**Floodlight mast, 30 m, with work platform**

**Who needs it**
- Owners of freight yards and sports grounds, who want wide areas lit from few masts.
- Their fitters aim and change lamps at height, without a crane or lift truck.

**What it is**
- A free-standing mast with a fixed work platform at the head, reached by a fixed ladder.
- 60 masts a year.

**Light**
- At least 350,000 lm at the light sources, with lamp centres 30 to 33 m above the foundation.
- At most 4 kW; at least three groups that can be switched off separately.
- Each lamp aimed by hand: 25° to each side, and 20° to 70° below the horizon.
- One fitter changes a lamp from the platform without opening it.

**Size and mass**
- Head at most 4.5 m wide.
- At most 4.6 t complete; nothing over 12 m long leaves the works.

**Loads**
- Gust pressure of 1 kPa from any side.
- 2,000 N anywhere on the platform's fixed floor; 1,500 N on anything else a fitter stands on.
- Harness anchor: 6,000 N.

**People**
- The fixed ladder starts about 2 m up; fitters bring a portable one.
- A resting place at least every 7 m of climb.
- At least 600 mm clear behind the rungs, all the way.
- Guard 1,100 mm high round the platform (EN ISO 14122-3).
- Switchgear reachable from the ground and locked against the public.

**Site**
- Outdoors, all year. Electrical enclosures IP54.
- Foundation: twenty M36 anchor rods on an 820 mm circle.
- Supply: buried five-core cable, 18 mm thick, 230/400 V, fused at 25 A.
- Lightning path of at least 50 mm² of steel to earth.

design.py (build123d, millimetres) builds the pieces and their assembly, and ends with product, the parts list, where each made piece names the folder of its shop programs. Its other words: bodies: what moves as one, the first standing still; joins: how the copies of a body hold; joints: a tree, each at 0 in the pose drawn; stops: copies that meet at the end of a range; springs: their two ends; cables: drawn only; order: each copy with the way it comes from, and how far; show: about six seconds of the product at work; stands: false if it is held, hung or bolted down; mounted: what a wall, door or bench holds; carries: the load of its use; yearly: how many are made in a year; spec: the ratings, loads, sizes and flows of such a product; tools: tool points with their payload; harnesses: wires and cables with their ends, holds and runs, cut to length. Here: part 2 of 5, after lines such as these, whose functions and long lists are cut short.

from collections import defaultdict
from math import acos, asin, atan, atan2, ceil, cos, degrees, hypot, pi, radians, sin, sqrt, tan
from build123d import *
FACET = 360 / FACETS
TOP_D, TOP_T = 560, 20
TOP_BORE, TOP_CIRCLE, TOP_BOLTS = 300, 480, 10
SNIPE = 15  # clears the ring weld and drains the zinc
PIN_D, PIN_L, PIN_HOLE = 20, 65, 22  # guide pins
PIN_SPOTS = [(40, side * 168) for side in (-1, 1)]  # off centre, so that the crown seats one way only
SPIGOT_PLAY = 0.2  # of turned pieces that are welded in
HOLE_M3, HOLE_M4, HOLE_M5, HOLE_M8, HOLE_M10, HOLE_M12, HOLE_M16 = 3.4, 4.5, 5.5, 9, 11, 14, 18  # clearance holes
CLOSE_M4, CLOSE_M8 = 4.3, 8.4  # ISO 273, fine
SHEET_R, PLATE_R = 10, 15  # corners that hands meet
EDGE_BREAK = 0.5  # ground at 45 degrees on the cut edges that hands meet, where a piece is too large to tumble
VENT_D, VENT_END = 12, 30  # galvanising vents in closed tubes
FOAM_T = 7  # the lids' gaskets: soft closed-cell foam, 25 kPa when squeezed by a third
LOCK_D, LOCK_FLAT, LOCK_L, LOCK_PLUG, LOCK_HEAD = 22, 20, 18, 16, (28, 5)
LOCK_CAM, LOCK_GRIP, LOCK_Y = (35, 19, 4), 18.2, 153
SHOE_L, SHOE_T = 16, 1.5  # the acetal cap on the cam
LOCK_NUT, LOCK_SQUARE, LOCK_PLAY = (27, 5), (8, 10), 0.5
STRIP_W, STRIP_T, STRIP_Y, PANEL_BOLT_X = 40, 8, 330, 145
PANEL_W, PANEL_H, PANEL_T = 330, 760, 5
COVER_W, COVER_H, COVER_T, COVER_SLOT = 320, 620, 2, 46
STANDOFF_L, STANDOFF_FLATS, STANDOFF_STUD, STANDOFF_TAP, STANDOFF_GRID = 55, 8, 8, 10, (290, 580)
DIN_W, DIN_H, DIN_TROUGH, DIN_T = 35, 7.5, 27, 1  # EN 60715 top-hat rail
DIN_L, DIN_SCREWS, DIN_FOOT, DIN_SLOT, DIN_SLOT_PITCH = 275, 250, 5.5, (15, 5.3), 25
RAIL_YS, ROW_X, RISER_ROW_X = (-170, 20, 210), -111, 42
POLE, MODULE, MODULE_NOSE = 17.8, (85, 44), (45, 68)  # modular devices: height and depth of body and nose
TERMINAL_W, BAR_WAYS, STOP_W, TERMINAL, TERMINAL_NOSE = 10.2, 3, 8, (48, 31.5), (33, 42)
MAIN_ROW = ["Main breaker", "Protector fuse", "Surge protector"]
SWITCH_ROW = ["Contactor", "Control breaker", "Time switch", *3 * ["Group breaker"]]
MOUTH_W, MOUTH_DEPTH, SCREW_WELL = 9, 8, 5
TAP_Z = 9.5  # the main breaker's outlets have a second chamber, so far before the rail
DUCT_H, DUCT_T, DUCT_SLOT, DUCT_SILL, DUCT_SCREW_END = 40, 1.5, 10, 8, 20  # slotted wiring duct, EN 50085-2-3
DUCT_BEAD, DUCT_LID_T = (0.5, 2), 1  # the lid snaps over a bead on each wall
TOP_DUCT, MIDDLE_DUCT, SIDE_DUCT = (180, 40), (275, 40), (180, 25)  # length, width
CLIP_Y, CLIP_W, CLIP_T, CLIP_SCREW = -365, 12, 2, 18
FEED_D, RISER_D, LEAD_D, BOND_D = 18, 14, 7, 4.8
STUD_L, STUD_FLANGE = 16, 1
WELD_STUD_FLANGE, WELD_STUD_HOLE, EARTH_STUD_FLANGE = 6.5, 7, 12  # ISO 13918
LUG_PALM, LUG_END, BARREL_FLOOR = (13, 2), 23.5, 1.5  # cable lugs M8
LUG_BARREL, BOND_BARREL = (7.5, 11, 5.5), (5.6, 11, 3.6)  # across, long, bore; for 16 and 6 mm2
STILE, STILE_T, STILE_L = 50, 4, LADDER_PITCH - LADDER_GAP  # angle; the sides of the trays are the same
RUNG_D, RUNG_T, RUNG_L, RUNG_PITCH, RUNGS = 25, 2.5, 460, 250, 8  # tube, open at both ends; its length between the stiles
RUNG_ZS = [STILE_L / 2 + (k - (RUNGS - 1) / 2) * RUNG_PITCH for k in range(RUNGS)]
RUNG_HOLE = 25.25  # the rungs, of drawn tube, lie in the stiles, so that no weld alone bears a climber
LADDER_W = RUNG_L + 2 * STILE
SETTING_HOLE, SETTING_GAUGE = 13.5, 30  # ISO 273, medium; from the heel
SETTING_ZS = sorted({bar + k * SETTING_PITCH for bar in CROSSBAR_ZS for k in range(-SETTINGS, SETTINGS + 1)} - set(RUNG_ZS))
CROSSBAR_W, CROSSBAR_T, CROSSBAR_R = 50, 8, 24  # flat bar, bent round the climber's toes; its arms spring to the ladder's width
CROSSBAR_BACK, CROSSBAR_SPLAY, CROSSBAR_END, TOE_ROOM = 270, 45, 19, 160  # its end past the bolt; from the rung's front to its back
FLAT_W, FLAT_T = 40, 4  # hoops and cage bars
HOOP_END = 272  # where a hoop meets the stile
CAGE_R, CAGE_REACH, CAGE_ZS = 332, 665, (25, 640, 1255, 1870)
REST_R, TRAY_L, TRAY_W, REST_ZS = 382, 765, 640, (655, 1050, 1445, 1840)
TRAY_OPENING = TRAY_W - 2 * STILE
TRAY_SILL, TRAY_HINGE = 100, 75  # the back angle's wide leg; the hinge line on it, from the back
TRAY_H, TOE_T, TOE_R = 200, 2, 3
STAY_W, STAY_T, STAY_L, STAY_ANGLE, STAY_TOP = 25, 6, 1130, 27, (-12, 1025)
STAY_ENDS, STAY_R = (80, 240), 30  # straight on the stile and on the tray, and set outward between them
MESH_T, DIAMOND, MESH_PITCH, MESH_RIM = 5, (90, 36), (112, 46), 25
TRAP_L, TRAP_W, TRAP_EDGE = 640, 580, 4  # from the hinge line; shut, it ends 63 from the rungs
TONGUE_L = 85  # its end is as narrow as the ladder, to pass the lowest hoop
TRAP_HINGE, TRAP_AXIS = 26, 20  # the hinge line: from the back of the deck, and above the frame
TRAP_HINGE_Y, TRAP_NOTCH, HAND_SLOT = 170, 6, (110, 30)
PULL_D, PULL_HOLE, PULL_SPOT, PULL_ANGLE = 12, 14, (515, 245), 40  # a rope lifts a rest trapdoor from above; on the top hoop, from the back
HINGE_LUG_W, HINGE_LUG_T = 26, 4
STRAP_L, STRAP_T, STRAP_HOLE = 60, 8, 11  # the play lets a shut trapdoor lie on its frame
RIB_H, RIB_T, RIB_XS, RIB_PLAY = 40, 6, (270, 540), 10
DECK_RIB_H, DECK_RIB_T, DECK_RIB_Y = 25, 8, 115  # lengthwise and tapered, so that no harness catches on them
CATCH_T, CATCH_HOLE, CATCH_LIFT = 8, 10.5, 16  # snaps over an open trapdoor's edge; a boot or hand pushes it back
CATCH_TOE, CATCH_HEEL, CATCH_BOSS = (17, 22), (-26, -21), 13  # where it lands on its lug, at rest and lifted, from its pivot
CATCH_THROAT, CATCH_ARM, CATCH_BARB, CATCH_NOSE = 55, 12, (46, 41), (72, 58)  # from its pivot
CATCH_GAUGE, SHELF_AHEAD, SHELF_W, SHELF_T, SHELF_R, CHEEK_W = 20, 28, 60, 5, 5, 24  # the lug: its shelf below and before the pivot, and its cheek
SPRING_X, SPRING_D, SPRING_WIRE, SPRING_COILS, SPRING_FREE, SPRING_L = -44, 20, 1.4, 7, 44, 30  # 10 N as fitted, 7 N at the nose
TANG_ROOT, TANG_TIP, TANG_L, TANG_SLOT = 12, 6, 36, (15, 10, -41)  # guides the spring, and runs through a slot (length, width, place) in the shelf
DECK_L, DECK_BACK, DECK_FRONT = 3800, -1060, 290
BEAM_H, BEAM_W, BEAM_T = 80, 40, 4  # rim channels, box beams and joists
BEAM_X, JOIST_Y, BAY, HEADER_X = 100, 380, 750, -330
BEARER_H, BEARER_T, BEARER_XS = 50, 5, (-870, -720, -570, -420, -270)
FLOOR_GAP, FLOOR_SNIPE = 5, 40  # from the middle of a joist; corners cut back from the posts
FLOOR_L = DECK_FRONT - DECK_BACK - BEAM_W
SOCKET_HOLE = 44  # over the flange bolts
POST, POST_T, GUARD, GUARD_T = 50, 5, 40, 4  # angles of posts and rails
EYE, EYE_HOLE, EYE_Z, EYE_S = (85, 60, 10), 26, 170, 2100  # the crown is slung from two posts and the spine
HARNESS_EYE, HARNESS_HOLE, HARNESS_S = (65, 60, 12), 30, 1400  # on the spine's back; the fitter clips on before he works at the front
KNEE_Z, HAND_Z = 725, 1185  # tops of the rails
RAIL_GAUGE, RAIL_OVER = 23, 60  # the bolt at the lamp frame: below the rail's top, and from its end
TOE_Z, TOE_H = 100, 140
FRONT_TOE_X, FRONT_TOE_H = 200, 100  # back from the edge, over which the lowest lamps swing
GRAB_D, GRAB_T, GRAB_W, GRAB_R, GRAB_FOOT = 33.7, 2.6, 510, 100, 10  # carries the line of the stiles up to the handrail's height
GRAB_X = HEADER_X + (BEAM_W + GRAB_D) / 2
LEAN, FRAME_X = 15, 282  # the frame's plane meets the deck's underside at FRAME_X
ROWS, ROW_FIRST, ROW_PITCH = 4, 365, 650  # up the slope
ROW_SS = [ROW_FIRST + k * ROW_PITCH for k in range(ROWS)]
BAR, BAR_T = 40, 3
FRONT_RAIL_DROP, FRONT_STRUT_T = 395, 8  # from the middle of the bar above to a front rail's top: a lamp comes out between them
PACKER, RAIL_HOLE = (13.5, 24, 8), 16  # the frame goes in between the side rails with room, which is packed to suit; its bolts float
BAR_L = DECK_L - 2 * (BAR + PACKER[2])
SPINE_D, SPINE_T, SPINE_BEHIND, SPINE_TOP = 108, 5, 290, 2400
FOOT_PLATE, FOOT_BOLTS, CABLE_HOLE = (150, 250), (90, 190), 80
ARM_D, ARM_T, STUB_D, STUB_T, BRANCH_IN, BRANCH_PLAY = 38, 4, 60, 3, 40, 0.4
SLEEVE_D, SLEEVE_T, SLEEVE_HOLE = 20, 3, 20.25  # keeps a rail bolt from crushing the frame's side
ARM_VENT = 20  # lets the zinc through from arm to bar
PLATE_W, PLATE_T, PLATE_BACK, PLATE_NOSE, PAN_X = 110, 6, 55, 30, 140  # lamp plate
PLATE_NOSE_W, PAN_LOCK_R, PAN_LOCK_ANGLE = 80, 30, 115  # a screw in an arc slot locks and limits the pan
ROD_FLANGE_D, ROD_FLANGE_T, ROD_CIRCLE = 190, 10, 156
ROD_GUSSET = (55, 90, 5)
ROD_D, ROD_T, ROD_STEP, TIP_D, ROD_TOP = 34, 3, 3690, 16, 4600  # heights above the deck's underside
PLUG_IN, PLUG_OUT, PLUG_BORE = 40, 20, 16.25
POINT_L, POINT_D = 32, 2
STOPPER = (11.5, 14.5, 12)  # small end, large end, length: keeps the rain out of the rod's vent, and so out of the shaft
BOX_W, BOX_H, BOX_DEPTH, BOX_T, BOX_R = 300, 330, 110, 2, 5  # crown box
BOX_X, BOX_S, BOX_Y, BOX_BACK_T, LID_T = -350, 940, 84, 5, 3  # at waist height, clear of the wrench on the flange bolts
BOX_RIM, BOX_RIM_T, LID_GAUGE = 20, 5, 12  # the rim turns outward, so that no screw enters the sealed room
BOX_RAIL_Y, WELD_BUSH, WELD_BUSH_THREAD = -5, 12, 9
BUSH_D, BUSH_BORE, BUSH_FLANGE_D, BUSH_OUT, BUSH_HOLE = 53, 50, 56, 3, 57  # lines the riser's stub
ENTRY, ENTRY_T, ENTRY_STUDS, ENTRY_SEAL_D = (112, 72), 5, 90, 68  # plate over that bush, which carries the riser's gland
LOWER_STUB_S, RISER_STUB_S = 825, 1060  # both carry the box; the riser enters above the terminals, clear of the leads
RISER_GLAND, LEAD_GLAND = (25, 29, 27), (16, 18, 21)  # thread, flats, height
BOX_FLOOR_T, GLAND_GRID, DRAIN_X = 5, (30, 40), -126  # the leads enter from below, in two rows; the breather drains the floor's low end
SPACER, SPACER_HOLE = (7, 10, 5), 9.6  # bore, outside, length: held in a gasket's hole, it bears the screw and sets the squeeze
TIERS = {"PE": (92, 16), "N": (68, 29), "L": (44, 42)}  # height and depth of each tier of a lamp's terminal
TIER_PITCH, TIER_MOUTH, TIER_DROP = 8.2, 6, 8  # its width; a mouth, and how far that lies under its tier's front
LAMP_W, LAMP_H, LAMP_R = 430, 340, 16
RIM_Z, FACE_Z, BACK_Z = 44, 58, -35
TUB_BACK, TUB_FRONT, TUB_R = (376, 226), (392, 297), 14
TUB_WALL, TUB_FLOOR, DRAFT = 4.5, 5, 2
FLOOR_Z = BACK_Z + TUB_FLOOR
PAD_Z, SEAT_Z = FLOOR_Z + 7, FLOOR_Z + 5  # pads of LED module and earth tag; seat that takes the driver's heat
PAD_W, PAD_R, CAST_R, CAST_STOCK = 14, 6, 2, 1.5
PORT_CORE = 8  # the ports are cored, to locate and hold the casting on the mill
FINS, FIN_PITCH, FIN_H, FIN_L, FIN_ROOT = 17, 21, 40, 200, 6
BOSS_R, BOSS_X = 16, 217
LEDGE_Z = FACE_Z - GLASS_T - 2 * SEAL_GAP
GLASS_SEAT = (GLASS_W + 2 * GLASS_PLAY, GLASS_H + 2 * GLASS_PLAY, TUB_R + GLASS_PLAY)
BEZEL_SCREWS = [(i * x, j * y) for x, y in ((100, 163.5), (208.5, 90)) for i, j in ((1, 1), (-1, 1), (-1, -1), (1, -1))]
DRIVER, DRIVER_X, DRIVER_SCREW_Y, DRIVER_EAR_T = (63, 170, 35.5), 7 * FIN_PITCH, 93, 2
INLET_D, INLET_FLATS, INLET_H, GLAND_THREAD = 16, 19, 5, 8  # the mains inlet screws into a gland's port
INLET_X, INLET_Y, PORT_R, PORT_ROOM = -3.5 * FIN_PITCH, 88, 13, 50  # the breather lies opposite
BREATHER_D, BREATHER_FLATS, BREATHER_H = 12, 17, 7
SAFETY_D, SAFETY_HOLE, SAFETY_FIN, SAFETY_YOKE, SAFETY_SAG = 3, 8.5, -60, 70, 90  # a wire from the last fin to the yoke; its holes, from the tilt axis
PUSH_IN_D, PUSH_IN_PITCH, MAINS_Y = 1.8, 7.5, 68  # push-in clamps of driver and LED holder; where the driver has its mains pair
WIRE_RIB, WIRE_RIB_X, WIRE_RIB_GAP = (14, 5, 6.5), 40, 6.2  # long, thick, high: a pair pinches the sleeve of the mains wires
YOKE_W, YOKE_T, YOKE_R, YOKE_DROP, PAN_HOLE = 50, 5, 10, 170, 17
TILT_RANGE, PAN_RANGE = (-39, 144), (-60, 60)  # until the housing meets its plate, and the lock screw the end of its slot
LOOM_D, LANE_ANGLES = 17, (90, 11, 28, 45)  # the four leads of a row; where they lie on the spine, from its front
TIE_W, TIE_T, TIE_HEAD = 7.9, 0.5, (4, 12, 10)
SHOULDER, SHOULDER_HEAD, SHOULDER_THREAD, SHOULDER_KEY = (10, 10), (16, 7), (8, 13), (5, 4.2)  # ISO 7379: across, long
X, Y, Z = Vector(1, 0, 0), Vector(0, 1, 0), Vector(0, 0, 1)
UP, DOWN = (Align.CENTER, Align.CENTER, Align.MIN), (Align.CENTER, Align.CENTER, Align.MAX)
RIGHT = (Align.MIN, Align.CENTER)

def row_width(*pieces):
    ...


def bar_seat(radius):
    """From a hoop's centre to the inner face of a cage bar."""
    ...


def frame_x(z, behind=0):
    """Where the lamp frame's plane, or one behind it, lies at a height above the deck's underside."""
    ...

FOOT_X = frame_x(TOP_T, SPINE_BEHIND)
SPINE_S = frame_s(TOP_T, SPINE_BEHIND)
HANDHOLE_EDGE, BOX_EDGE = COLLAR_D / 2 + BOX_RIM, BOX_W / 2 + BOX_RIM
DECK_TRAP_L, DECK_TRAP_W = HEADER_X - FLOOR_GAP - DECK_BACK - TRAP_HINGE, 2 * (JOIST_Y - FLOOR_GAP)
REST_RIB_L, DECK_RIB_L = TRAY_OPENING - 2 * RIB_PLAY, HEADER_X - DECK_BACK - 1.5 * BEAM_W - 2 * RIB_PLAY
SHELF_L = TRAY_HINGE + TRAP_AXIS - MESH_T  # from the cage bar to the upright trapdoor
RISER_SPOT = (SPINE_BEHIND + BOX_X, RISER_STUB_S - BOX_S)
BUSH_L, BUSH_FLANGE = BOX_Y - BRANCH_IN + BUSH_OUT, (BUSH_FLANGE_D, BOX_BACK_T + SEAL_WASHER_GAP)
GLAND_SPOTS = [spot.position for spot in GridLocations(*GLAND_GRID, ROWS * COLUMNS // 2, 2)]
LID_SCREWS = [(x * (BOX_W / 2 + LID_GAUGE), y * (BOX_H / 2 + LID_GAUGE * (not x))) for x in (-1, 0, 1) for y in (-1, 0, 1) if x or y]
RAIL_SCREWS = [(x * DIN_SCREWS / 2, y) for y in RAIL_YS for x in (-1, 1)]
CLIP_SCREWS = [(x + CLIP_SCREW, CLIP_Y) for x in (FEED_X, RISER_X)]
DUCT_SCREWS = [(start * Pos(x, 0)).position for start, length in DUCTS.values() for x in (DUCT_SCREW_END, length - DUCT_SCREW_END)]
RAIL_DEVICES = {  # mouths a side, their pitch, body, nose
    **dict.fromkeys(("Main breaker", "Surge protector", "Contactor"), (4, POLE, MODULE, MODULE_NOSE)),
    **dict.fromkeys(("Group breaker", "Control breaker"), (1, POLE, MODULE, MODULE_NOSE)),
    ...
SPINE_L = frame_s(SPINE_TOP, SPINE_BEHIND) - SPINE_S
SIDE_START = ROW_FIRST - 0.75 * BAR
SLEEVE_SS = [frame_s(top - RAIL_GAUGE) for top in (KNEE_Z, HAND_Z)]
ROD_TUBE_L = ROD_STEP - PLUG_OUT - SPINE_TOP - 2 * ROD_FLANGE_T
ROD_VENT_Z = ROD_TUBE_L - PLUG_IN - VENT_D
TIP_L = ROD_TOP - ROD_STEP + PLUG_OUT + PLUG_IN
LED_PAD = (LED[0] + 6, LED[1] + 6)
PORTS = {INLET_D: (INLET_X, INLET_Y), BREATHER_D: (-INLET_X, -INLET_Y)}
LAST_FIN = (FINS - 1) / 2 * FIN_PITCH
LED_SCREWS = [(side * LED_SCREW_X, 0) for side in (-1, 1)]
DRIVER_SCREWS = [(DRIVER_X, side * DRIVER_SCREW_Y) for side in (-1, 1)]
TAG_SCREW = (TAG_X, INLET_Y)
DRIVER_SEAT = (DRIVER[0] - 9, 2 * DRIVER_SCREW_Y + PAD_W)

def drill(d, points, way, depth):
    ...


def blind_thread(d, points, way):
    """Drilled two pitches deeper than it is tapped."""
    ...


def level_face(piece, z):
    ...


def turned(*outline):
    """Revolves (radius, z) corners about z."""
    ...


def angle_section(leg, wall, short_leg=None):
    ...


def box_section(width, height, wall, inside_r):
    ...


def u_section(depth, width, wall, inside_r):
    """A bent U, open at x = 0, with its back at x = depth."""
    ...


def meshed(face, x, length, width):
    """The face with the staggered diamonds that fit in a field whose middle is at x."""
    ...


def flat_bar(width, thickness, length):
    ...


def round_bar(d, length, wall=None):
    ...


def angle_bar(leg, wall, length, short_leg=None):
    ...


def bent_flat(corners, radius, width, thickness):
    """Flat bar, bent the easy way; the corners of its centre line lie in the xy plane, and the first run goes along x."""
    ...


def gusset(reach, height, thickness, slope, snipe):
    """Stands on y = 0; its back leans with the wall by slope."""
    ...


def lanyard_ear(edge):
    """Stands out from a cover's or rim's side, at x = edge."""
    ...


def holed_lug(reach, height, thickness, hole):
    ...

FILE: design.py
def make_cam_shoe():
    reach, width, thickness = LOCK_CAM
    with BuildPart() as shoe:
        with Locations(Plane.YZ.shift_origin((0, 0, -LOCK_GRIP - thickness / 2)).offset(reach - SHOE_L)):
            Box(width + 2 * SHOE_T, thickness + 2 * SHOE_T, SHOE_L + SHOE_T, align=UP)
            fillet(shoe.edges().filter_by(Axis.X), SHOE_T)
            Box(width, thickness, SHOE_L, align=UP, mode=Mode.SUBTRACT)
    return shoe.part


def make_lock_nut():
    with BuildPart() as nut:
        with BuildSketch():
            RegularPolygon(LOCK_NUT[0] / 2, 6, major_radius=False)
            Circle(LOCK_D / 2, mode=Mode.SUBTRACT)
        extrude(amount=LOCK_NUT[1])
    return nut.part


def make_mounting_plate():
    with BuildPart() as panel:
        with BuildSketch():
            RectangleRounded(PANEL_W, PANEL_H, SHEET_R)
        extrude(amount=PANEL_T)
        with GridLocations(2 * PANEL_BOLT_X, 2 * STRIP_Y, 2, 2):
            Hole(HOLE_M8 / 2)
        with Locations(*RAIL_SCREWS, *CLIP_SCREWS):
            Hole(5 / 2)  # M5
        with GridLocations(*STANDOFF_GRID, 2, 2):
            Hole(5 / 2)  # M5
        with Locations(*DUCT_SCREWS):
            Hole(4 / 2)  # M4
    return panel.part


def make_touch_cover():
    with BuildPart() as cover:
        with BuildSketch():
            RectangleRounded(COVER_W, COVER_H, SHEET_R)
            for y, row in zip(RAIL_YS[1:], (MAIN_ROW, SWITCH_ROW)):
                length = row_width(*row)
                with Locations((ROW_X + length / 2, y)):
                    Rectangle(length + 1, COVER_SLOT, mode=Mode.SUBTRACT)
        extrude(amount=COVER_T)
        with GridLocations(*STANDOFF_GRID, 2, 2):
            Hole(HOLE_M5 / 2)
    return cover.part


def make_standoff():
    with BuildPart() as standoff:
        with BuildSketch():
            RegularPolygon(STANDOFF_FLATS / 2, 6, major_radius=False)
        extrude(amount=STANDOFF_L)
        Cylinder(5 / 2, STANDOFF_STUD, align=DOWN)
        drill(5, [(0, 0, STANDOFF_L)], -Z, STANDOFF_TAP)
    return standoff.part


def make_din_rail():
    with BuildPart() as rail:
        Box(DIN_L, DIN_TROUGH, DIN_H, align=UP)
        with Locations((0, 0, DIN_H)):
            Box(DIN_L, DIN_W, DIN_T, align=DOWN)
            Box(DIN_L, DIN_TROUGH - 2 * DIN_T, DIN_H - DIN_T, align=DOWN, mode=Mode.SUBTRACT)
        with BuildSketch():
            with GridLocations(DIN_SLOT_PITCH, 0, DIN_L // DIN_SLOT_PITCH, 1):
                SlotOverall(*DIN_SLOT)
        extrude(amount=DIN_T, mode=Mode.SUBTRACT)
    return rail.part


def rail_device(poles, pitch, body, nose, toggle=False, wired=True):
    """A case with a DIN foot, whose floor lies on the rail's lips at z = 0; a mouth above and below for each pole."""
    width = poles * pitch
    with BuildPart() as case:
        with Locations((0, 0, -DIN_FOOT)):
            for height, depth in (body, nose):
                Box(width, height, depth + DIN_FOOT, align=UP)
        Box(width, DIN_W - 3, DIN_FOOT, align=DOWN, mode=Mode.SUBTRACT)
        Box(width, DIN_W + 0.2, DIN_T + 0.2, align=DOWN, mode=Mode.SUBTRACT)
        if wired:
            with Locations((0, 0, body[1] / 2)), GridLocations(pitch, body[0], poles, 2):
                Box(min(MOUTH_W, pitch - 1), 2 * MOUTH_DEPTH, MOUTH_W, mode=Mode.SUBTRACT)
            with Locations((0, 0, body[1] - SCREW_WELL)), GridLocations(pitch, body[0] - MOUTH_DEPTH + 1, poles, 2):  # wells over the clamp screws
                Cylinder(SCREW_WELL / 2, SCREW_WELL, align=UP, mode=Mode.SUBTRACT)
        if toggle:
            with Locations((0, 6, nose[1])):
                Box(width - 6, 8, 7, align=UP)
    return case.part


def make_main_breaker():
    with BuildPart() as breaker:
        add(rail_device(*RAIL_DEVICES["Main breaker"], toggle=True))
        with Locations((0, MODULE[0] / 2, TAP_Z)), GridLocations(POLE, 0, RAIL_DEVICES["Main breaker"][0], 1):
            Box(MOUTH_W, 2 * MOUTH_DEPTH, MOUTH_W, mode=Mode.SUBTRACT)
    return breaker.part


def make_surge_protector():
    return rail_device(*RAIL_DEVICES["Surge protector"])


def make_protector_fuse():
    return rail_device(*RAIL_DEVICES["Protector fuse"], toggle=True)


def make_contactor():
    return rail_device(*RAIL_DEVICES["Contactor"])


def make_group_breaker():
    return rail_device(*RAIL_DEVICES["Group breaker"], toggle=True)


def make_control_breaker():
    return rail_device(*RAIL_DEVICES["Control breaker"], toggle=True)


def make_time_switch():
    return rail_device(*RAIL_DEVICES["Time switch"])


def make_rail_terminal():
    return rail_device(*RAIL_DEVICES["Rail terminal"])


def make_feed_terminal():
    return rail_device(*RAIL_DEVICES["Feed terminal"])


def make_terminal_bar():
    return rail_device(*RAIL_DEVICES["Earth bar"])


def make_crown_protector():
    return rail_device(*RAIL_DEVICES["Crown protector"])


def make_terminal_strip():
    """A three-tier terminal for each lamp. Plug-in bridges join all neutrals, and the lines of each group; the rail joins the earths."""
    ways = RAIL_DEVICES["Terminal strip"][0]
    with BuildPart() as strip:
        add(rail_device(*RAIL_DEVICES["Terminal strip"], wired=False))
        Box(ways * TIER_PITCH, *TIERS["N"], align=UP)
        for height, depth in TIERS.values():
            with Locations((0, 0, depth - TIER_DROP)), GridLocations(TIER_PITCH, height, ways, 2):
                Box(TIER_MOUTH, 2 * MOUTH_DEPTH, TIER_MOUTH, mode=Mode.SUBTRACT)
            with Locations((0, 0, depth)), GridLocations(TIER_PITCH, height - MOUTH_DEPTH, ways, 2):  # wells over the clamp screws
                Cylinder(SCREW_WELL / 2, TIER_DROP / 2, align=DOWN, mode=Mode.SUBTRACT)
    return strip.part


def make_end_stop():
    return rail_device(1, STOP_W, TERMINAL, TERMINAL, wired=False)


def wiring_duct(length, width, branch=0):
    """Runs along x, with a slot before each pole. The fingers at its far end are broken out where another duct branches off."""
    (barb, bead), along = DUCT_BEAD, (Align.MIN, Align.CENTER, Align.MAX)
    with BuildPart() as duct:
        with Locations((0, 0, DUCT_H)):
            Box(length, width, DUCT_H, align=along)
            Box(length, width + 2 * barb, bead, align=along)
            Box(length, width - 2 * DUCT_T, DUCT_H - DUCT_T, align=along, mode=Mode.SUBTRACT)
            with Locations(*[((k + 0.5) * POLE, 0) for k in range(int((length - branch) / POLE))]):
                Box(DUCT_SLOT, 2 * width, DUCT_H - DUCT_SILL, align=DOWN, mode=Mode.SUBTRACT)
            if branch:
                with Locations((length - branch, -width / 2)):
                    Box(branch, width, DUCT_H - DUCT_T, align=along, mode=Mode.SUBTRACT)
        drill(HOLE_M4, [(x, 0, 0) for x in (DUCT_SCREW_END, length - DUCT_SCREW_END)], Z, DUCT_T)
    return duct.part


def make_duct_lid(length, width):
    """Lies on its duct's fingers at z = 0."""
    (barb, bead), below = DUCT_BEAD, (Align.CENTER, Align.MAX)
    with BuildPart() as lid:
        with BuildSketch(Plane.YZ) as section:
            with Locations((0, DUCT_LID_T)):
                Rectangle(width + 2 * (barb + DUCT_LID_T), DUCT_LID_T + 2 * bead, align=below)
            Rectangle(width + 2 * barb, bead, align=below, mode=Mode.SUBTRACT)
            Rectangle(width, 2 * bead, align=below, mode=Mode.SUBTRACT)
            chamfer(section.vertices().group_by(Axis.Y)[0].sort_by(Axis.X)[1:3], 2 * barb)  # lead-in
        extrude(amount=length)
    return lid.part


def make_top_duct():
    return wiring_duct(*TOP_DUCT)


def make_middle_duct():
    return wiring_duct(*MIDDLE_DUCT, branch=SIDE_DUCT[1])


def make_side_duct():
    return wiring_duct(*SIDE_DUCT)


def cable_clip(d, hole=HOLE_M5):
    with BuildPart() as clip:
        with BuildSketch(Plane.XZ):
            Rectangle(CLIP_SCREW + CLIP_W / 2, CLIP_T, align=Align.MIN)
            with Locations((0, d / 2 + CLIP_T)):
                Circle(d / 2 + CLIP_T)
                Circle(d / 2, mode=Mode.SUBTRACT)
        extrude(amount=CLIP_W / 2, both=True)
        drill(hole, [(CLIP_SCREW, 0, 0)], Z, CLIP_T)
    return clip.part


def make_feed_clip():
    return cable_clip(FEED_D)


def make_riser_clip():
    return cable_clip(RISER_D)


def make_bond_clip():
    return cable_clip(BOND_D, WELD_STUD_HOLE)


def flanged_stud(d, flange):
    with BuildPart() as stud:
        Cylinder(flange / 2, STUD_FLANGE, align=UP)
        Cylinder(d / 2, STUD_L, align=UP)
    return stud.part


def make_earth_stud():
    return flanged_stud(8, EARTH_STUD_FLANGE)


def make_weld_stud():
    return flanged_stud(5, WELD_STUD_FLANGE)


def ring_terminal(hole, palm, barrel, end):
    (width, thickness), (barrel_d, barrel_l, wire) = palm, barrel
    with BuildPart() as lug:
        with BuildSketch():
            Circle(width / 2)
            Rectangle(end - barrel_l + 1, width, align=RIGHT)
            Circle(hole / 2, mode=Mode.SUBTRACT)
        extrude(amount=thickness)
        with Locations(Plane((end, 0, barrel_d / 2), z_dir=-X)):
            Cylinder(barrel_d / 2, barrel_l, align=UP)
            Cylinder(wire / 2, barrel_l - BARREL_FLOOR, align=UP, mode=Mode.SUBTRACT)
    return lug.part


def make_cable_lug():
    return ring_terminal(CLOSE_M8, LUG_PALM, LUG_BARREL, LUG_END)


def make_bond_lug():
    return ring_terminal(CLOSE_M8, LUG_PALM, BOND_BARREL, LUG_END)


# ---------------------------------------------------------------- pieces: ladder
def make_stile():
    with BuildPart() as stile:
        extrude(angle_section(STILE, STILE_T), STILE_L)
        drill(RUNG_HOLE, [(STILE / 2, 0, z) for z in RUNG_ZS], Y, STILE_T)
        drill(SETTING_HOLE, [(SETTING_GAUGE, 0, z) for z in SETTING_ZS], Y, STILE_T)
    return stile.part


def make_rung():
    return round_bar(RUNG_D, RUNG_L + 2 * STILE_T, RUNG_T)


def crossbar_line():
    """The origin is on the rungs' line, in the middle of the ladder."""
    end, back, side = SETTING_GAUGE - STILE / 2 - CROSSBAR_END, TOE_ROOM - RUNG_D / 2 + CROSSBAR_T / 2, (RUNG_L + CROSSBAR_T) / 2 + STILE_T
    half = [(end, side), (back - (side - CROSSBAR_BACK / 2) / tan(radians(CROSSBAR_SPLAY)), side), (back, CROSSBAR_BACK / 2)]
    return [Vector(x, -y) for x, y in half] + [Vector(x, y) for x, y in reversed(half)]


def make_crossbar():
    with BuildPart() as bar:
        add(bent_flat(crossbar_line(), CROSSBAR_R, CROSSBAR_W, CROSSBAR_T))
        drill(HOLE_M12, [(SETTING_GAUGE - STILE / 2, -LADDER_W / 2, 0)], Y, LADDER_W)
    return bar.part


def hoop_layout(radius, reach):
    """The arc's centre, the outer corner of a leg's end, and the way from the centre to where that leg begins."""
    centre, end = Vector(bar_seat(radius) - reach, 0), Vector(0, HOOP_END)
    return centre, end, X.rotate(Axis.Z, degrees(atan2(HOOP_END, -centre.X) + acos(radius / (end - centre).length)))


def hoop(radius, reach):
    """An arc with two straight legs, whose ends butt on the stiles' backs at x = 0."""
    centre, end, out = hoop_layout(radius, reach)
    with BuildPart() as band:
        with BuildSketch():
            with BuildLine():
                for inset in (0, FLAT_T):
                    knee = centre + out * (radius - inset)
                    Line(end - out * inset, knee)
                    RadiusArc(knee, centre - X * (radius - inset), inset - radius)
                Line(end, end - out * FLAT_T)
                mirror(about=Plane.XZ)
            make_face()
        extrude(amount=FLAT_W / 2, both=True)
    return band.part


def make_cage_hoop():
    return hoop(CAGE_R, CAGE_REACH)


def pull_axis():
    """From a rest hoop's centre out through the hole for the pull rope."""
    return Axis(hoop_layout(REST_R, TRAY_L)[0], (-X).rotate(Axis.Z, -PULL_ANGLE))


def make_rest_hoop():
    with BuildPart() as band:
        add(hoop(REST_R, TRAY_L))
        drill(PULL_HOLE, [pull_axis().position], pull_axis().direction, REST_R + FLAT_T)
    return band.part


def make_cage_bar():
    return flat_bar(FLAT_W, FLAT_T, CAGE_ZS[-1] - CAGE_ZS[0] + FLAT_W)


def make_rest_cage_bar():
    return flat_bar(FLAT_W, FLAT_T, REST_ZS[-1] + FLAT_W / 2)


def make_tray_side_angle():
    return angle_bar(STILE, STILE_T, TRAY_L)


def make_tray_back_angle():
    return angle_bar(TRAY_SILL, STILE_T, TRAY_OPENING, STILE)


def make_tray_toe_board():
    """One side and half the back; the two meet under the cage bar, since a whole U would strike the brake's ram"""
    with BuildPart() as board:
        extrude(u_section(TRAY_L, TRAY_W, TOE_T, TOE_R), TRAY_H - STILE)
        split(bisect_by=Plane.ZX)
        chamfer(board.faces().filter_by(Plane.XY).edges(), EDGE_BREAK)
    return board.part


def stay_line():
    offset = (TRAY_W - LADDER_W) / 2
    return [Vector(0, 0), Vector(STAY_ENDS[0], 0), Vector(STAY_L - STAY_ENDS[1], offset), Vector(STAY_L, offset)]


def make_tray_stay():
    return bent_flat(stay_line(), STAY_R, STAY_W, STAY_T)


def trapdoor(length, width, tongue=False, pull=None):
    """x runs from the hinge line; the notches clear the hinge lugs and their welds."""
    field = length - HAND_SLOT[1] - 4 * MESH_RIM
    with BuildPart() as door:
        with BuildSketch(mode=Mode.PRIVATE) as outline:
            with Locations((TRAP_EDGE, 0)):
                Rectangle(length - TRAP_EDGE - TONGUE_L * tongue, width, align=RIGHT)
                Rectangle(length - TRAP_EDGE, RUNG_L, align=RIGHT)
            fillet(outline.vertices().filter_by_position(Axis.X, length / 2, length + 1), SHEET_R)
            with GridLocations(0, 2 * TRAP_HINGE_Y + HINGE_LUG_T, 1, 2):
                Rectangle(HINGE_LUG_W + 2 * TRAP_NOTCH, HINGE_LUG_T + 2 * TRAP_NOTCH, mode=Mode.SUBTRACT)
            if pull:
                with Locations(pull):
                    Circle(PULL_HOLE / 2, mode=Mode.SUBTRACT)
            with Locations((length - 1.5 * MESH_RIM - HAND_SLOT[1] / 2, 0)):
                SlotOverall(*HAND_SLOT, rotation=90, mode=Mode.SUBTRACT)
        extrude(meshed(outline.face(), 1.5 * MESH_RIM + field / 2, field, width - 2 * MESH_RIM), MESH_T, dir=Z)
    return door.part


def make_hinge_lug():
    return holed_lug(TRAP_AXIS + HINGE_LUG_W / 2, HINGE_LUG_W, HINGE_LUG_T, CLOSE_M8)


def make_hinge_strap():
    """Stands on edge on its trapdoor, and turns on a shoulder screw at the origin."""
    half = TRAP_AXIS - MESH_T
    with BuildPart() as strap:
        with BuildSketch() as outline:
            Polygon((-half, -half), (STRAP_L, -half), (STRAP_L, MESH_T - half), (half, half), (-half, half), align=None)
            fillet(outline.vertices().filter_by_position(Axis.X, -half, half), half - STRAP_T / 4)
        extrude(amount=STRAP_T)
        Hole(STRAP_HOLE / 2)
    return strap.part


def catch_shelf():
    """Seen from above, with the catch's pivot over the origin; the notch relieves the cheek's bend."""
    length, width, place = TANG_SLOT
    with BuildSketch() as shelf:
        with Locations((SHELF_AHEAD - SHELF_L, 0)):
            Rectangle(SHELF_L, SHELF_W, align=RIGHT)
        with Locations((place, 0)):
            RectangleRounded(length, width, 1, mode=Mode.SUBTRACT)
        with Locations((0, SHELF_R + SHELF_T / 2 - SHOULDER[1] / 2)):
            RectangleRounded(CHEEK_W + 2 * SHELF_T, SHELF_W, SHELF_T / 2, align=(Align.CENTER, Align.MAX), mode=Mode.SUBTRACT)
    return shelf.sketch


def make_catch_lug():
    """The catch turns on its cheek, about the y axis, and stands on the flat of its shelf, clear of the bend."""
    with BuildPart() as lug:
        with BuildSketch(Plane.YZ) as section:
            with Locations((-SHOULDER[1] / 2 - SHELF_T, -CATCH_GAUGE - SHELF_T)):
                add(angle_section(SHELF_W / 2, SHELF_T, SHELF_T + CATCH_GAUGE + CHEEK_W / 2))
            for inset in (SHELF_T, 0):
                fillet(section.vertices().sort_by_distance((-SHOULDER[1] / 2 - inset, -CATCH_GAUGE - inset))[0], SHELF_R + inset)
        extrude(amount=CHEEK_W / 2, both=True)
        fillet(lug.edges().filter_by(Axis.Y).group_by(Axis.Z)[-1], SHELF_T)
        extrude(Pos(0, 0, -CATCH_GAUGE - SHELF_T) * catch_shelf(), SHELF_T)
        drill(CLOSE_M8, [(0, 0, 0)], -Y, SHELF_W)
    return lug.part


def make_trapdoor_catch():
    """The rising door lifts it by its nose. The spring under its tail holds it on its toe, and its heel ends the lift squarely."""
    toe = [(x, -CATCH_GAUGE) for x in CATCH_TOE]
    heel = [Vector(x, -CATCH_GAUGE).rotate(Axis.Z, -CATCH_LIFT) for x in CATCH_HEEL]
    seat, tail, top = SPRING_L - CATCH_GAUGE, SPRING_X - SPRING_D / 2, CATCH_THROAT + CATCH_ARM
    hook = [(CATCH_TOE[1], CATCH_THROAT), (CATCH_BARB[0], CATCH_THROAT), CATCH_BARB, CATCH_NOSE, (CATCH_NOSE[0], top), (0, top)]
    back = [(CATCH_HEEL[1], seat + CATCH_ARM), (tail, seat + CATCH_ARM), (tail, seat)]
    tang = [(SPRING_X + w / 2, seat - drop) for w, drop in ((-TANG_ROOT, 0), (-TANG_TIP, TANG_L), (TANG_TIP, TANG_L), (TANG_ROOT, 0), (2 * TANG_ROOT, 0))]
    with BuildPart() as catch:
        with BuildSketch() as outline:
            Polygon(*heel, (CATCH_BOSS, -CATCH_BOSS), *toe, *hook, *back, *tang, align=None)
            fillet(outline.vertices().filter_by(lambda corner: corner.Y > seat and corner.Y != CATCH_BARB[1]), CATCH_T / 4)
        extrude(amount=CATCH_T)
        Hole(CATCH_HOLE / 2)
    return catch.part


def make_catch_spring():
    return round_bar(SPRING_D, SPRING_L, SPRING_WIRE)


def make_rest_trapdoor():
    return trapdoor(TRAP_L, TRAP_W, tongue=True, pull=PULL_SPOT)

def make_rest_trapdoor_rib():
    return flat_bar(RIB_H, RIB_T, REST_RIB_L)


# ---------------------------------------------------------------- pieces: platform
def make_crown_plate():
    with BuildPart() as disc:
        Cylinder(TOP_D / 2, TOP_T, align=UP)
        with PolarLocations(TOP_CIRCLE / 2, TOP_BOLTS, FACET):
            Hole(HOLE_M16 / 2)
        with GridLocations(*FOOT_BOLTS, 2, 2):
            Hole(HOLE_M16 / 2)
        with Locations(*PIN_SPOTS):
            Hole(PIN_HOLE / 2)
        with Locations((FOOT_X, 0)):
            Hole(CABLE_HOLE / 2)
    return disc.part


def box_beam(length):
    """Its depth lies along x; the vents are in the underside, at +x."""
    with BuildPart() as beam:
        extrude(box_section(BEAM_H, BEAM_W, BEAM_T, BEAM_T / 2), length)
        drill(VENT_D, [(0, 0, VENT_END), (0, 0, length - VENT_END)], X, BEAM_H)
    return beam.part


def make_main_beam():
    return box_beam(DECK_L - 2 * BEAM_W)


def make_rear_joist():
    return box_beam(-DECK_BACK - BEAM_X - 1.5 * BEAM_W)


def make_middle_joist():
    return box_beam(2 * BEAM_X - BEAM_W)


def make_front_joist():
    return box_beam(DECK_FRONT - BEAM_X - 1.5 * BEAM_W)


def make_hatch_header():
    return box_beam(2 * JOIST_Y - BEAM_W)


def channel(length):
    """Its back lies on y = 0."""
    with BuildPart() as beam:
        with BuildSketch():
            Rectangle(BEAM_H, BEAM_W, align=(Align.CENTER, Align.MIN))
            with Locations((0, BEAM_T)):
                Rectangle(BEAM_H - 2 * BEAM_T, BEAM_W, align=(Align.CENTER, Align.MIN), mode=Mode.SUBTRACT)
        extrude(amount=length)
    return beam.part


def make_long_channel():
    return channel(DECK_L - 2 * BEAM_W)


def make_end_channel():
    return channel(DECK_FRONT - DECK_BACK)


def make_channel_stiffener():
    """Carries a post's foot across the open side of a rim channel."""
    with BuildPart() as stiffener:
        with BuildSketch() as outline:
            Rectangle(BEAM_W - BEAM_T, BEAM_H - 2 * BEAM_T, align=RIGHT)
            chamfer(outline.vertices().group_by(Axis.X)[0], 2 * BEAM_T)
        extrude(amount=POST_T)
    return stiffener.part


def make_floor_bearer():
    return flat_bar(BEARER_H, BEARER_T, BAY - BEAM_W)


def make_floor_panel():
    width = BAY - 2 * FLOOR_GAP
    with BuildPart() as panel:
        with BuildSketch(mode=Mode.PRIVATE) as outline:
            Rectangle(FLOOR_L, width)
            chamfer(outline.vertices(), FLOOR_SNIPE)
        extrude(meshed(outline.face(), 0, FLOOR_L - 2 * MESH_RIM, width - 2 * MESH_RIM), MESH_T, dir=Z)
    return panel.part


def make_centre_floor():
    """The origin is on the shaft's axis."""
    with BuildPart() as panel:
        with BuildSketch():
            with Locations((HEADER_X + FLOOR_GAP, 0)):
                Rectangle(DECK_FRONT - BEAM_W / 2 - HEADER_X - FLOOR_GAP, DECK_TRAP_W, align=RIGHT)
            RectangleRounded(2 * BEAM_X - BEAM_W, FOOT_PLATE[1] + 2 * FLOOR_GAP, FLOOR_GAP, mode=Mode.SUBTRACT)
            with PolarLocations(TOP_CIRCLE / 2, TOP_BOLTS, FACET):
                Circle(SOCKET_HOLE / 2, mode=Mode.SUBTRACT)
            with Locations((GRAB_X, 0)), GridLocations(0, GRAB_W, 1, 2):
                Circle((GRAB_D + BRANCH_PLAY) / 2, mode=Mode.SUBTRACT)
        extrude(amount=MESH_T)
        chamfer(level_face(panel, MESH_T).edges(), EDGE_BREAK)
    return panel.part


def make_deck_trapdoor():
    return trapdoor(DECK_TRAP_L, DECK_TRAP_W)


def make_deck_trapdoor_rib():
    half = [(DECK_RIB_L / 6, -DECK_RIB_H), (DECK_RIB_L / 2, -DECK_RIB_T), (DECK_RIB_L / 2, 0)]
    with BuildPart() as rib:
        with BuildSketch():
            Polygon(*half, *[(-x, y) for x, y in reversed(half)], align=None)
        extrude(amount=DECK_RIB_T)
    return rib.part


def grab_line():
    """Up one leg along x, and down the other."""
    top = HAND_Z - GRAB_D / 2 - GRAB_FOOT
    return [Vector(x, side * GRAB_W / 2) for x, side in ((0, -1), (top, -1), (top, 1), (0, 1))]


def make_grab_hoop():
    with BuildPart() as grab:
        with BuildLine() as path:
            FilletPolyline(*grab_line(), radius=GRAB_R)
        with BuildSketch(Plane(grab_line()[0], z_dir=X)):
            Circle(GRAB_D / 2)
            Circle(GRAB_D / 2 - GRAB_T, mode=Mode.SUBTRACT)
        sweep(path=path.line)
    return grab.part


def make_guard_post():
    return angle_bar(POST, POST_T, HAND_Z - BEAM_H)


def make_lifting_eye():
    return holed_lug(*EYE, EYE_HOLE)


def make_harness_eye():
    return holed_lug(*HARNESS_EYE, HARNESS_HOLE)


def make_back_rail():
    return angle_bar(GUARD, GUARD_T, DECK_L)


def side_rail_length(top):
    return round(frame_x(top - RAIL_GAUGE)) + RAIL_OVER - DECK_BACK + GUARD


def side_rail(top):
    """Drilled at both ends, so that it serves either side."""
    length = side_rail_length(top)
    with BuildPart() as rail:
        extrude(angle_section(GUARD, GUARD_T), length)
        drill(RAIL_HOLE, [(0, RAIL_GAUGE, z) for z in (RAIL_OVER, length - RAIL_OVER)], X, GUARD_T)
    return rail.part


def make_side_handrail():
    return side_rail(HAND_Z)


def make_side_knee_rail():
    return side_rail(KNEE_Z)


def toe_board(length, height=TOE_H):
    with BuildPart() as board:
        Box(length, height, TOE_T, align=UP)
        chamfer(board.edges().filter_by(Plane.XY), EDGE_BREAK)
    return board.part


def make_back_toe_board():
    return toe_board(DECK_L)


def make_side_toe_board():
    return toe_board(DECK_FRONT - DECK_BACK)


def make_front_toe_board():
    return toe_board(DECK_L - 2 * FLOOR_GAP, FRONT_TOE_H)


# ---------------------------------------------------------------- pieces: lamp frame, crown box, lightning rod
def make_spine_foot():
    with BuildPart() as foot:
        with BuildSketch():
            RectangleRounded(*FOOT_PLATE, PLATE_R)
        extrude(amount=TOP_T)
        with GridLocations(*FOOT_BOLTS, 2, 2):
            Hole(HOLE_M16 / 2)
        with Locations((FOOT_X, 0)):
            Hole(CABLE_HOLE / 2)
    return foot.part


def make_spine():
    """Both ends are cut level; arms and stubs are set into its wall."""
    plumb = Z.rotate(Axis.Y, -LEAN)
    with BuildPart() as spine:
        with BuildSketch(Plane((0, 0, -SPINE_D), x_dir=-X)):
            Circle(SPINE_D / 2)
            Circle(SPINE_D / 2 - SPINE_T, mode=Mode.SUBTRACT)
        extrude(amount=SPINE_L + 2 * SPINE_D)
        split(bisect_by=Plane((0, 0, 0), z_dir=plumb))
        split(bisect_by=Plane((0, 0, SPINE_L), z_dir=-plumb))
        drill(ARM_D + BRANCH_PLAY, [(0, 0, s - SPINE_S) for s in ROW_SS], X, SPINE_D)
        drill(STUB_D + BRANCH_PLAY, [(0, 0, s - SPINE_S) for s in (LOWER_STUB_S, RISER_STUB_S)], Y, SPINE_D)
    return spine.part


def make_frame_arm():
    return round_bar(ARM_D, SPINE_BEHIND - BRANCH_IN - BAR / 2, ARM_T)


def make_lamp_bar():
    """Its back is at -x, its underside at +y."""
    with BuildPart() as bar:
        extrude(box_section(BAR, BAR, BAR_T, BAR_T / 2), BAR_L / 2, both=True)
        drill(ARM_VENT, [(0, 0, 0)], -X, BAR)
        drill(VENT_D, [(0, 0, side * (BAR_L / 2 - VENT_END)) for side in (-1, 1)], Y, BAR)
    return bar.part


def make_frame_side():
    with BuildPart() as side:
        extrude(box_section(BAR, BAR, BAR_T, BAR_T / 2), ROW_SS[-1] - ROW_FIRST + 1.5 * BAR)
        drill(SLEEVE_HOLE, [(0, -BAR / 2, s - SIDE_START) for s in SLEEVE_SS], Y, BAR)
    return side.part


def make_bolt_sleeve():
    return round_bar(SLEEVE_D, BAR, SLEEVE_T)


def make_front_rail():
    return angle_bar(GUARD, GUARD_T, BAR_L)


def make_front_strut():
    """Props a front rail on the lamp bar below it, inside the rail's angle."""
    return flat_bar(BAR - GUARD_T, FRONT_STRUT_T, ROW_PITCH - FRONT_RAIL_DROP - BAR / 2 - GUARD_T)


def make_lamp_plate():
    half_arc = PAN_RANGE[1] - degrees((HOLE_M8 - 8) / 2 / PAN_LOCK_R)
    with BuildPart() as bracket:
        with BuildSketch() as outline:
            half = [(-PLATE_BACK, -PLATE_W / 2), (PLATE_BACK, -PLATE_W / 2), (PAN_X + PLATE_NOSE, -PLATE_NOSE_W / 2)]
            Polygon(*half, *[(x, -y) for x, y in reversed(half)], align=None)
            fillet(outline.vertices(), PLATE_R)
            with BuildLine(mode=Mode.PRIVATE) as track:
                CenterArc((PAN_X, 0), PAN_LOCK_R, PAN_LOCK_ANGLE - half_arc, 2 * half_arc)
            SlotArc(track.edge(), HOLE_M8, mode=Mode.SUBTRACT)
        extrude(amount=PLATE_T)
        with Locations((PAN_X, 0)):
            Hole(PAN_HOLE / 2)
    return bracket.part


def cable_tie(*rounds):
    """Drawn tight over (centre, radius) rounds, which follow each other anticlockwise; its head lies at -x."""
    def loop(grow):
        with BuildSketch() as outline:
            corners = []
            for (a, first), (b, second) in zip(rounds, rounds[1:] + rounds[:1]):
                out = (b - a).normalized().rotate(Axis.Z, -degrees(acos((first - second) / (b - a).length)))
                corners.append((a + out * (first + grow), b + out * (second + grow)))
            with BuildLine():
                for (start, end), (onward, _) in zip(corners, corners[1:] + corners[:1]):
                    Line(start, end)
                    TangentArc(end, onward, tangent=end - start)
            make_face()
        return outline.sketch

    with BuildPart() as tie:
        extrude(loop(TIE_T) - loop(0), TIE_W / 2, both=True)
        with Locations((min(centre.X - radius for centre, radius in rounds) - (TIE_T + TIE_HEAD[0]) / 2, 0)):
            Box(*TIE_HEAD)
    return tie.part


def spine_lane(row):
    """Where the loom of a row lies on the spine."""
    return X.rotate(Axis.Z, LANE_ANGLES[row]) * (SPINE_D + LOOM_D) / 2


def tied_rows(row):
    """The looms that lie beside that of a row, on its last stretch of the spine."""
    return range(row, ROWS) if ROW_SS[row] > BOX_S else [row]


def make_spine_tie(row):
    return cable_tie((Vector(), SPINE_D / 2), *[(spine_lane(other), LOOM_D / 2) for other in tied_rows(row)])


def make_box_stub():
    return round_bar(STUB_D, BOX_Y - BRANCH_IN, STUB_T)


def make_box_back():
    with BuildPart() as back:
        with BuildSketch() as outline:
            Rectangle(BOX_W, BOX_H)
            fillet(outline.vertices().group_by(Axis.Y)[-1], BOX_R + BOX_T)
        extrude(amount=BOX_BACK_T)
        with Locations(RISER_SPOT):
            Hole(BUSH_HOLE / 2)
    return back.part


def make_stub_bush():
    """Keeps the riser off the stub's edges. Its flange lies on the stub's end, and sets the squeeze of the seal under the gland plate."""
    (flange, height), nose = BUSH_FLANGE, -BUSH_L
    outside = [(BUSH_D / 2 - 0.5, nose), (BUSH_D / 2, nose + 1), (BUSH_D / 2, 0), (flange / 2, 0), (flange / 2, height)]
    return turned((BUSH_BORE / 2, nose), *outside, (BUSH_BORE / 2, height))


def make_weld_bush():
    with BuildPart() as bush:
        Cylinder(WELD_BUSH / 2, WELD_BUSH, align=UP)
        drill(5, [(0, 0, WELD_BUSH)], -Z, WELD_BUSH_THREAD)
    return bush.part


def make_riser_gland():
    return cable_gland(*RISER_GLAND, RISER_D)


def make_lead_gland():
    return cable_gland(*LEAD_GLAND, LEAD_D)


def make_gland_plate():
    with BuildPart() as plate:
        with BuildSketch():
            SlotOverall(*ENTRY)
        extrude(amount=ENTRY_T)
        Hole(RISER_GLAND[0] / 2)  # M25 x 1.5, EN 60423
        with GridLocations(ENTRY_STUDS, 0, 2, 1):
            Hole(HOLE_M5 / 2)
    return plate.part


def make_box_floor():
    with BuildPart() as floor:
        Box(BOX_W - 2 * BOX_T, BOX_DEPTH, BOX_FLOOR_T, align=UP)
        with Locations(*GLAND_SPOTS):
            Hole(LEAD_GLAND[0] / 2)  # M16 x 1.5, EN 60423
        with Locations((DRAIN_X, 0)):
            Hole(BREATHER_D / 2)  # M12 x 1.5, EN 60423
    return floor.part


def make_box_wall():
    """One side and half the roof."""
    with BuildPart() as wall:
        extrude(u_section(BOX_H, BOX_W, BOX_T, BOX_R), BOX_DEPTH)
        split(bisect_by=Plane.ZX)
    return wall.part


def box_face(thickness, hole, opening, ear=True):
    with BuildPart() as face:
        with BuildSketch():
            RectangleRounded(2 * BOX_EDGE, BOX_H + 2 * BOX_RIM, BOX_RIM)
            if ear:
                add(lanyard_ear(BOX_EDGE))
            if opening:
                RectangleRounded(BOX_W - 2 * BOX_T, BOX_H - 2 * BOX_T, BOX_R, mode=Mode.SUBTRACT)
        extrude(amount=thickness)
        with Locations(*LID_SCREWS):
            Hole(hole / 2)
    return face.part


def make_box_rim():
    return box_face(BOX_RIM_T, 5, opening=True)  # M5


def make_box_gasket():
    return box_face(FOAM_T, SPACER_HOLE, opening=True, ear=False)


def make_box_lid():
    return box_face(LID_T, HOLE_M5, opening=False)


def make_rod_flange():
    """One caps the spine, the other carries the rod; the middle hole vents both."""
    with BuildPart() as flange:
        Cylinder(ROD_FLANGE_D / 2, ROD_FLANGE_T, align=UP)
        Hole(VENT_D)
        with PolarLocations(ROD_CIRCLE / 2, 4, 45):
            Hole(HOLE_M12 / 2)
    return flange.part


def make_rod_gusset():
    return gusset(*ROD_GUSSET, 0, SNIPE / 2)


def make_rod_tube():
    with BuildPart() as tube:
        add(round_bar(ROD_D, ROD_TUBE_L, ROD_T))
        drill(VENT_D, [(0, 0, ROD_VENT_Z)], -X, ROD_D)
    return tube.part


def make_vent_stopper():
    small, large, length = STOPPER
    return turned((0, -length / 2), (small / 2, -length / 2), (large / 2, length / 2), (0, length / 2))


def make_rod_plug():
    spigot, bore = (ROD_D - SPIGOT_PLAY) / 2 - ROD_T, PLUG_BORE / 2
    cap = [(ROD_D / 2, 0), (ROD_D / 2, PLUG_OUT / 4), (TIP_D / 2 + ROD_T, PLUG_OUT), (bore, PLUG_OUT)]
    return turned((bore, -PLUG_IN), (spigot - 1, -PLUG_IN), (spigot, 1 - PLUG_IN), (spigot, 0), *cap)


def make_rod_tip():
    return turned((0, 0), (TIP_D / 2, 0), (TIP_D / 2, TIP_L - POINT_L), (POINT_D / 2, TIP_L), (0, TIP_L))


# ---------------------------------------------------------------- pieces: floodlight
def tub_section(z, inset):
    part = (z - BACK_Z) / (RIM_Z - BACK_Z)
    with BuildSketch(Plane.XY.offset(z)) as section:
        RectangleRounded(*[back + (front - back) * part - 2 * inset for back, front in zip(TUB_BACK, TUB_FRONT)], TUB_R - inset)
    return section.sketch


def lamp_casting():
    """A finned tub, parted at its face, with stock on the face, the pads, the port seats and the pivot bosses."""
    parting, lean = FACE_Z + CAST_STOCK, tan(radians(DRAFT))
    with BuildPart() as casting:
        loft([tub_section(BACK_Z, 0), tub_section(RIM_Z, 0)], ruled=True)
        fillet(casting.edges().group_by(Axis.Z)[0], TUB_WALL + CAST_R)
        for z, inset in ((RIM_Z, (FACE_Z - RIM_Z) * lean), (parting, -CAST_STOCK * lean)):  # rim
            with BuildSketch(Plane.XY.offset(z)):
                RectangleRounded(LAMP_W - 2 * inset, LAMP_H - 2 * inset, LAMP_R - inset)
        loft(ruled=True)
        with BuildSketch(Plane.YZ) as boss:  # pivot bosses, run up to the parting
            with Locations((0, parting)):
                Trapezoid(2 * BOSS_R + 5, parting + BOSS_R, 90 - DRAFT, rotation=180, align=(Align.CENTER, Align.MIN))
            fillet(boss.vertices().group_by(Axis.Y)[0], BOSS_R - 1)
        extrude(amount=BOSS_X + BOSS_R, both=True)
        for side in (-1, 1):
            split(bisect_by=Plane((side * (BOSS_X + CAST_STOCK), 0, 0), z_dir=(-side, 0, lean)))
        fillet(casting.edges().filter_by(lambda edge: edge.is_interior), CAST_R)
        loft([tub_section(FLOOR_Z, TUB_WALL), tub_section(parting, TUB_WALL)], ruled=True, mode=Mode.SUBTRACT)
        with BuildSketch(Plane.XY.offset(BACK_Z)):  # two stop short of each port
            with GridLocations(FIN_PITCH, 0, FINS, 1):
                Rectangle(FIN_ROOT, FIN_L)
            with Locations(*PORTS.values()):
                Rectangle(2 * FIN_PITCH, PORT_ROOM, mode=Mode.SUBTRACT)
        extrude(amount=-FIN_H, taper=DRAFT)
        with BuildSketch(Plane.XY.offset(FLOOR_Z)):  # pads of LED module and earth tag
            RectangleRounded(*LED_PAD, PAD_R)
            with Locations(TAG_SCREW):
                Circle(PAD_W / 2)
        extrude(amount=PAD_Z + CAST_STOCK - FLOOR_Z, taper=DRAFT)
        with BuildSketch(Plane.XY.offset(FLOOR_Z)):  # seat of the driver
            with Locations((DRIVER_X, 0)):
                RectangleRounded(*DRIVER_SEAT, PAD_R)
        extrude(amount=SEAT_Z + CAST_STOCK - FLOOR_Z, taper=DRAFT)
        with BuildSketch(Plane.XY.offset(FLOOR_Z)):  # ribs that keep the mains wires off the reflector
            with Locations((WIRE_RIB_X, MAINS_Y)), GridLocations(0, WIRE_RIB_GAP + WIRE_RIB[1], 1, 2):
                RectangleRounded(*WIRE_RIB[:2], CAST_R)
        extrude(amount=WIRE_RIB[2], taper=DRAFT)
        with BuildSketch(Plane.XY.offset(FLOOR_Z)):  # bosses of inlet and breather
            with Locations(*PORTS.values()):
                Circle(PORT_R)
        extrude(amount=GLAND_THREAD - TUB_FLOOR, taper=DRAFT)
        fillet(level_face(casting, BACK_Z).inner_wires().edges() + level_face(casting, FLOOR_Z).edges(), CAST_R)
        with BuildSketch(Plane.XY.offset(BACK_Z)):  # their seats
            with Locations(*PORTS.values()):
                Circle(PORT_R)
        extrude(amount=-CAST_STOCK, taper=5 * DRAFT)
        with BuildSketch(Plane.XY.offset(BACK_Z + GLAND_THREAD)):
            with Locations(*PORTS.values()):
                Circle(PORT_CORE / 2)
        extrude(amount=-GLAND_THREAD - CAST_STOCK, taper=DRAFT, mode=Mode.SUBTRACT)
    return casting.part


def make_lamp_housing():
    with BuildPart() as housing:
        add(lamp_casting())
        split(bisect_by=Plane.XY.offset(FACE_Z), keep=Keep.BOTTOM)
        with BuildSketch(Plane.XY.offset(LEDGE_Z)):
            RectangleRounded(*GLASS_SEAT)
        extrude(amount=FACE_Z - LEDGE_Z, mode=Mode.SUBTRACT)
        extrude(tub_section(PAD_Z, 2 * TUB_WALL), CAST_STOCK, mode=Mode.SUBTRACT)
        with Locations((DRIVER_X, 0, SEAT_Z)):
            Box(*DRIVER_SEAT, CAST_STOCK, align=UP, mode=Mode.SUBTRACT)
        for d, spot in PORTS.items():  # M16 x 1.5 and M12 x 1.5, EN 60423
            drill(2 * PORT_R + 1, [(*spot, BACK_Z)], -Z, CAST_STOCK)
            drill(d, [(*spot, BACK_Z)], Z, GLAND_THREAD)
        drill(4, [(*spot, FACE_Z) for spot in BEZEL_SCREWS], -Z, FACE_Z - RIM_Z)  # M4
        blind_thread(4, [(*spot, SEAT_Z) for spot in DRIVER_SCREWS] + [(*TAG_SCREW, PAD_Z)], -Z)
        blind_thread(3, [(*spot, PAD_Z) for spot in LED_SCREWS], -Z)
        for side in (-1, 1):
            split(bisect_by=Plane(X * side * BOSS_X, z_dir=X * -side))
            blind_thread(10, [X * side * BOSS_X], X * -side)
        drill(SAFETY_HOLE, [(LAST_FIN + FIN_ROOT, 0, SAFETY_FIN)], -X, 2 * FIN_ROOT)
    return housing.part
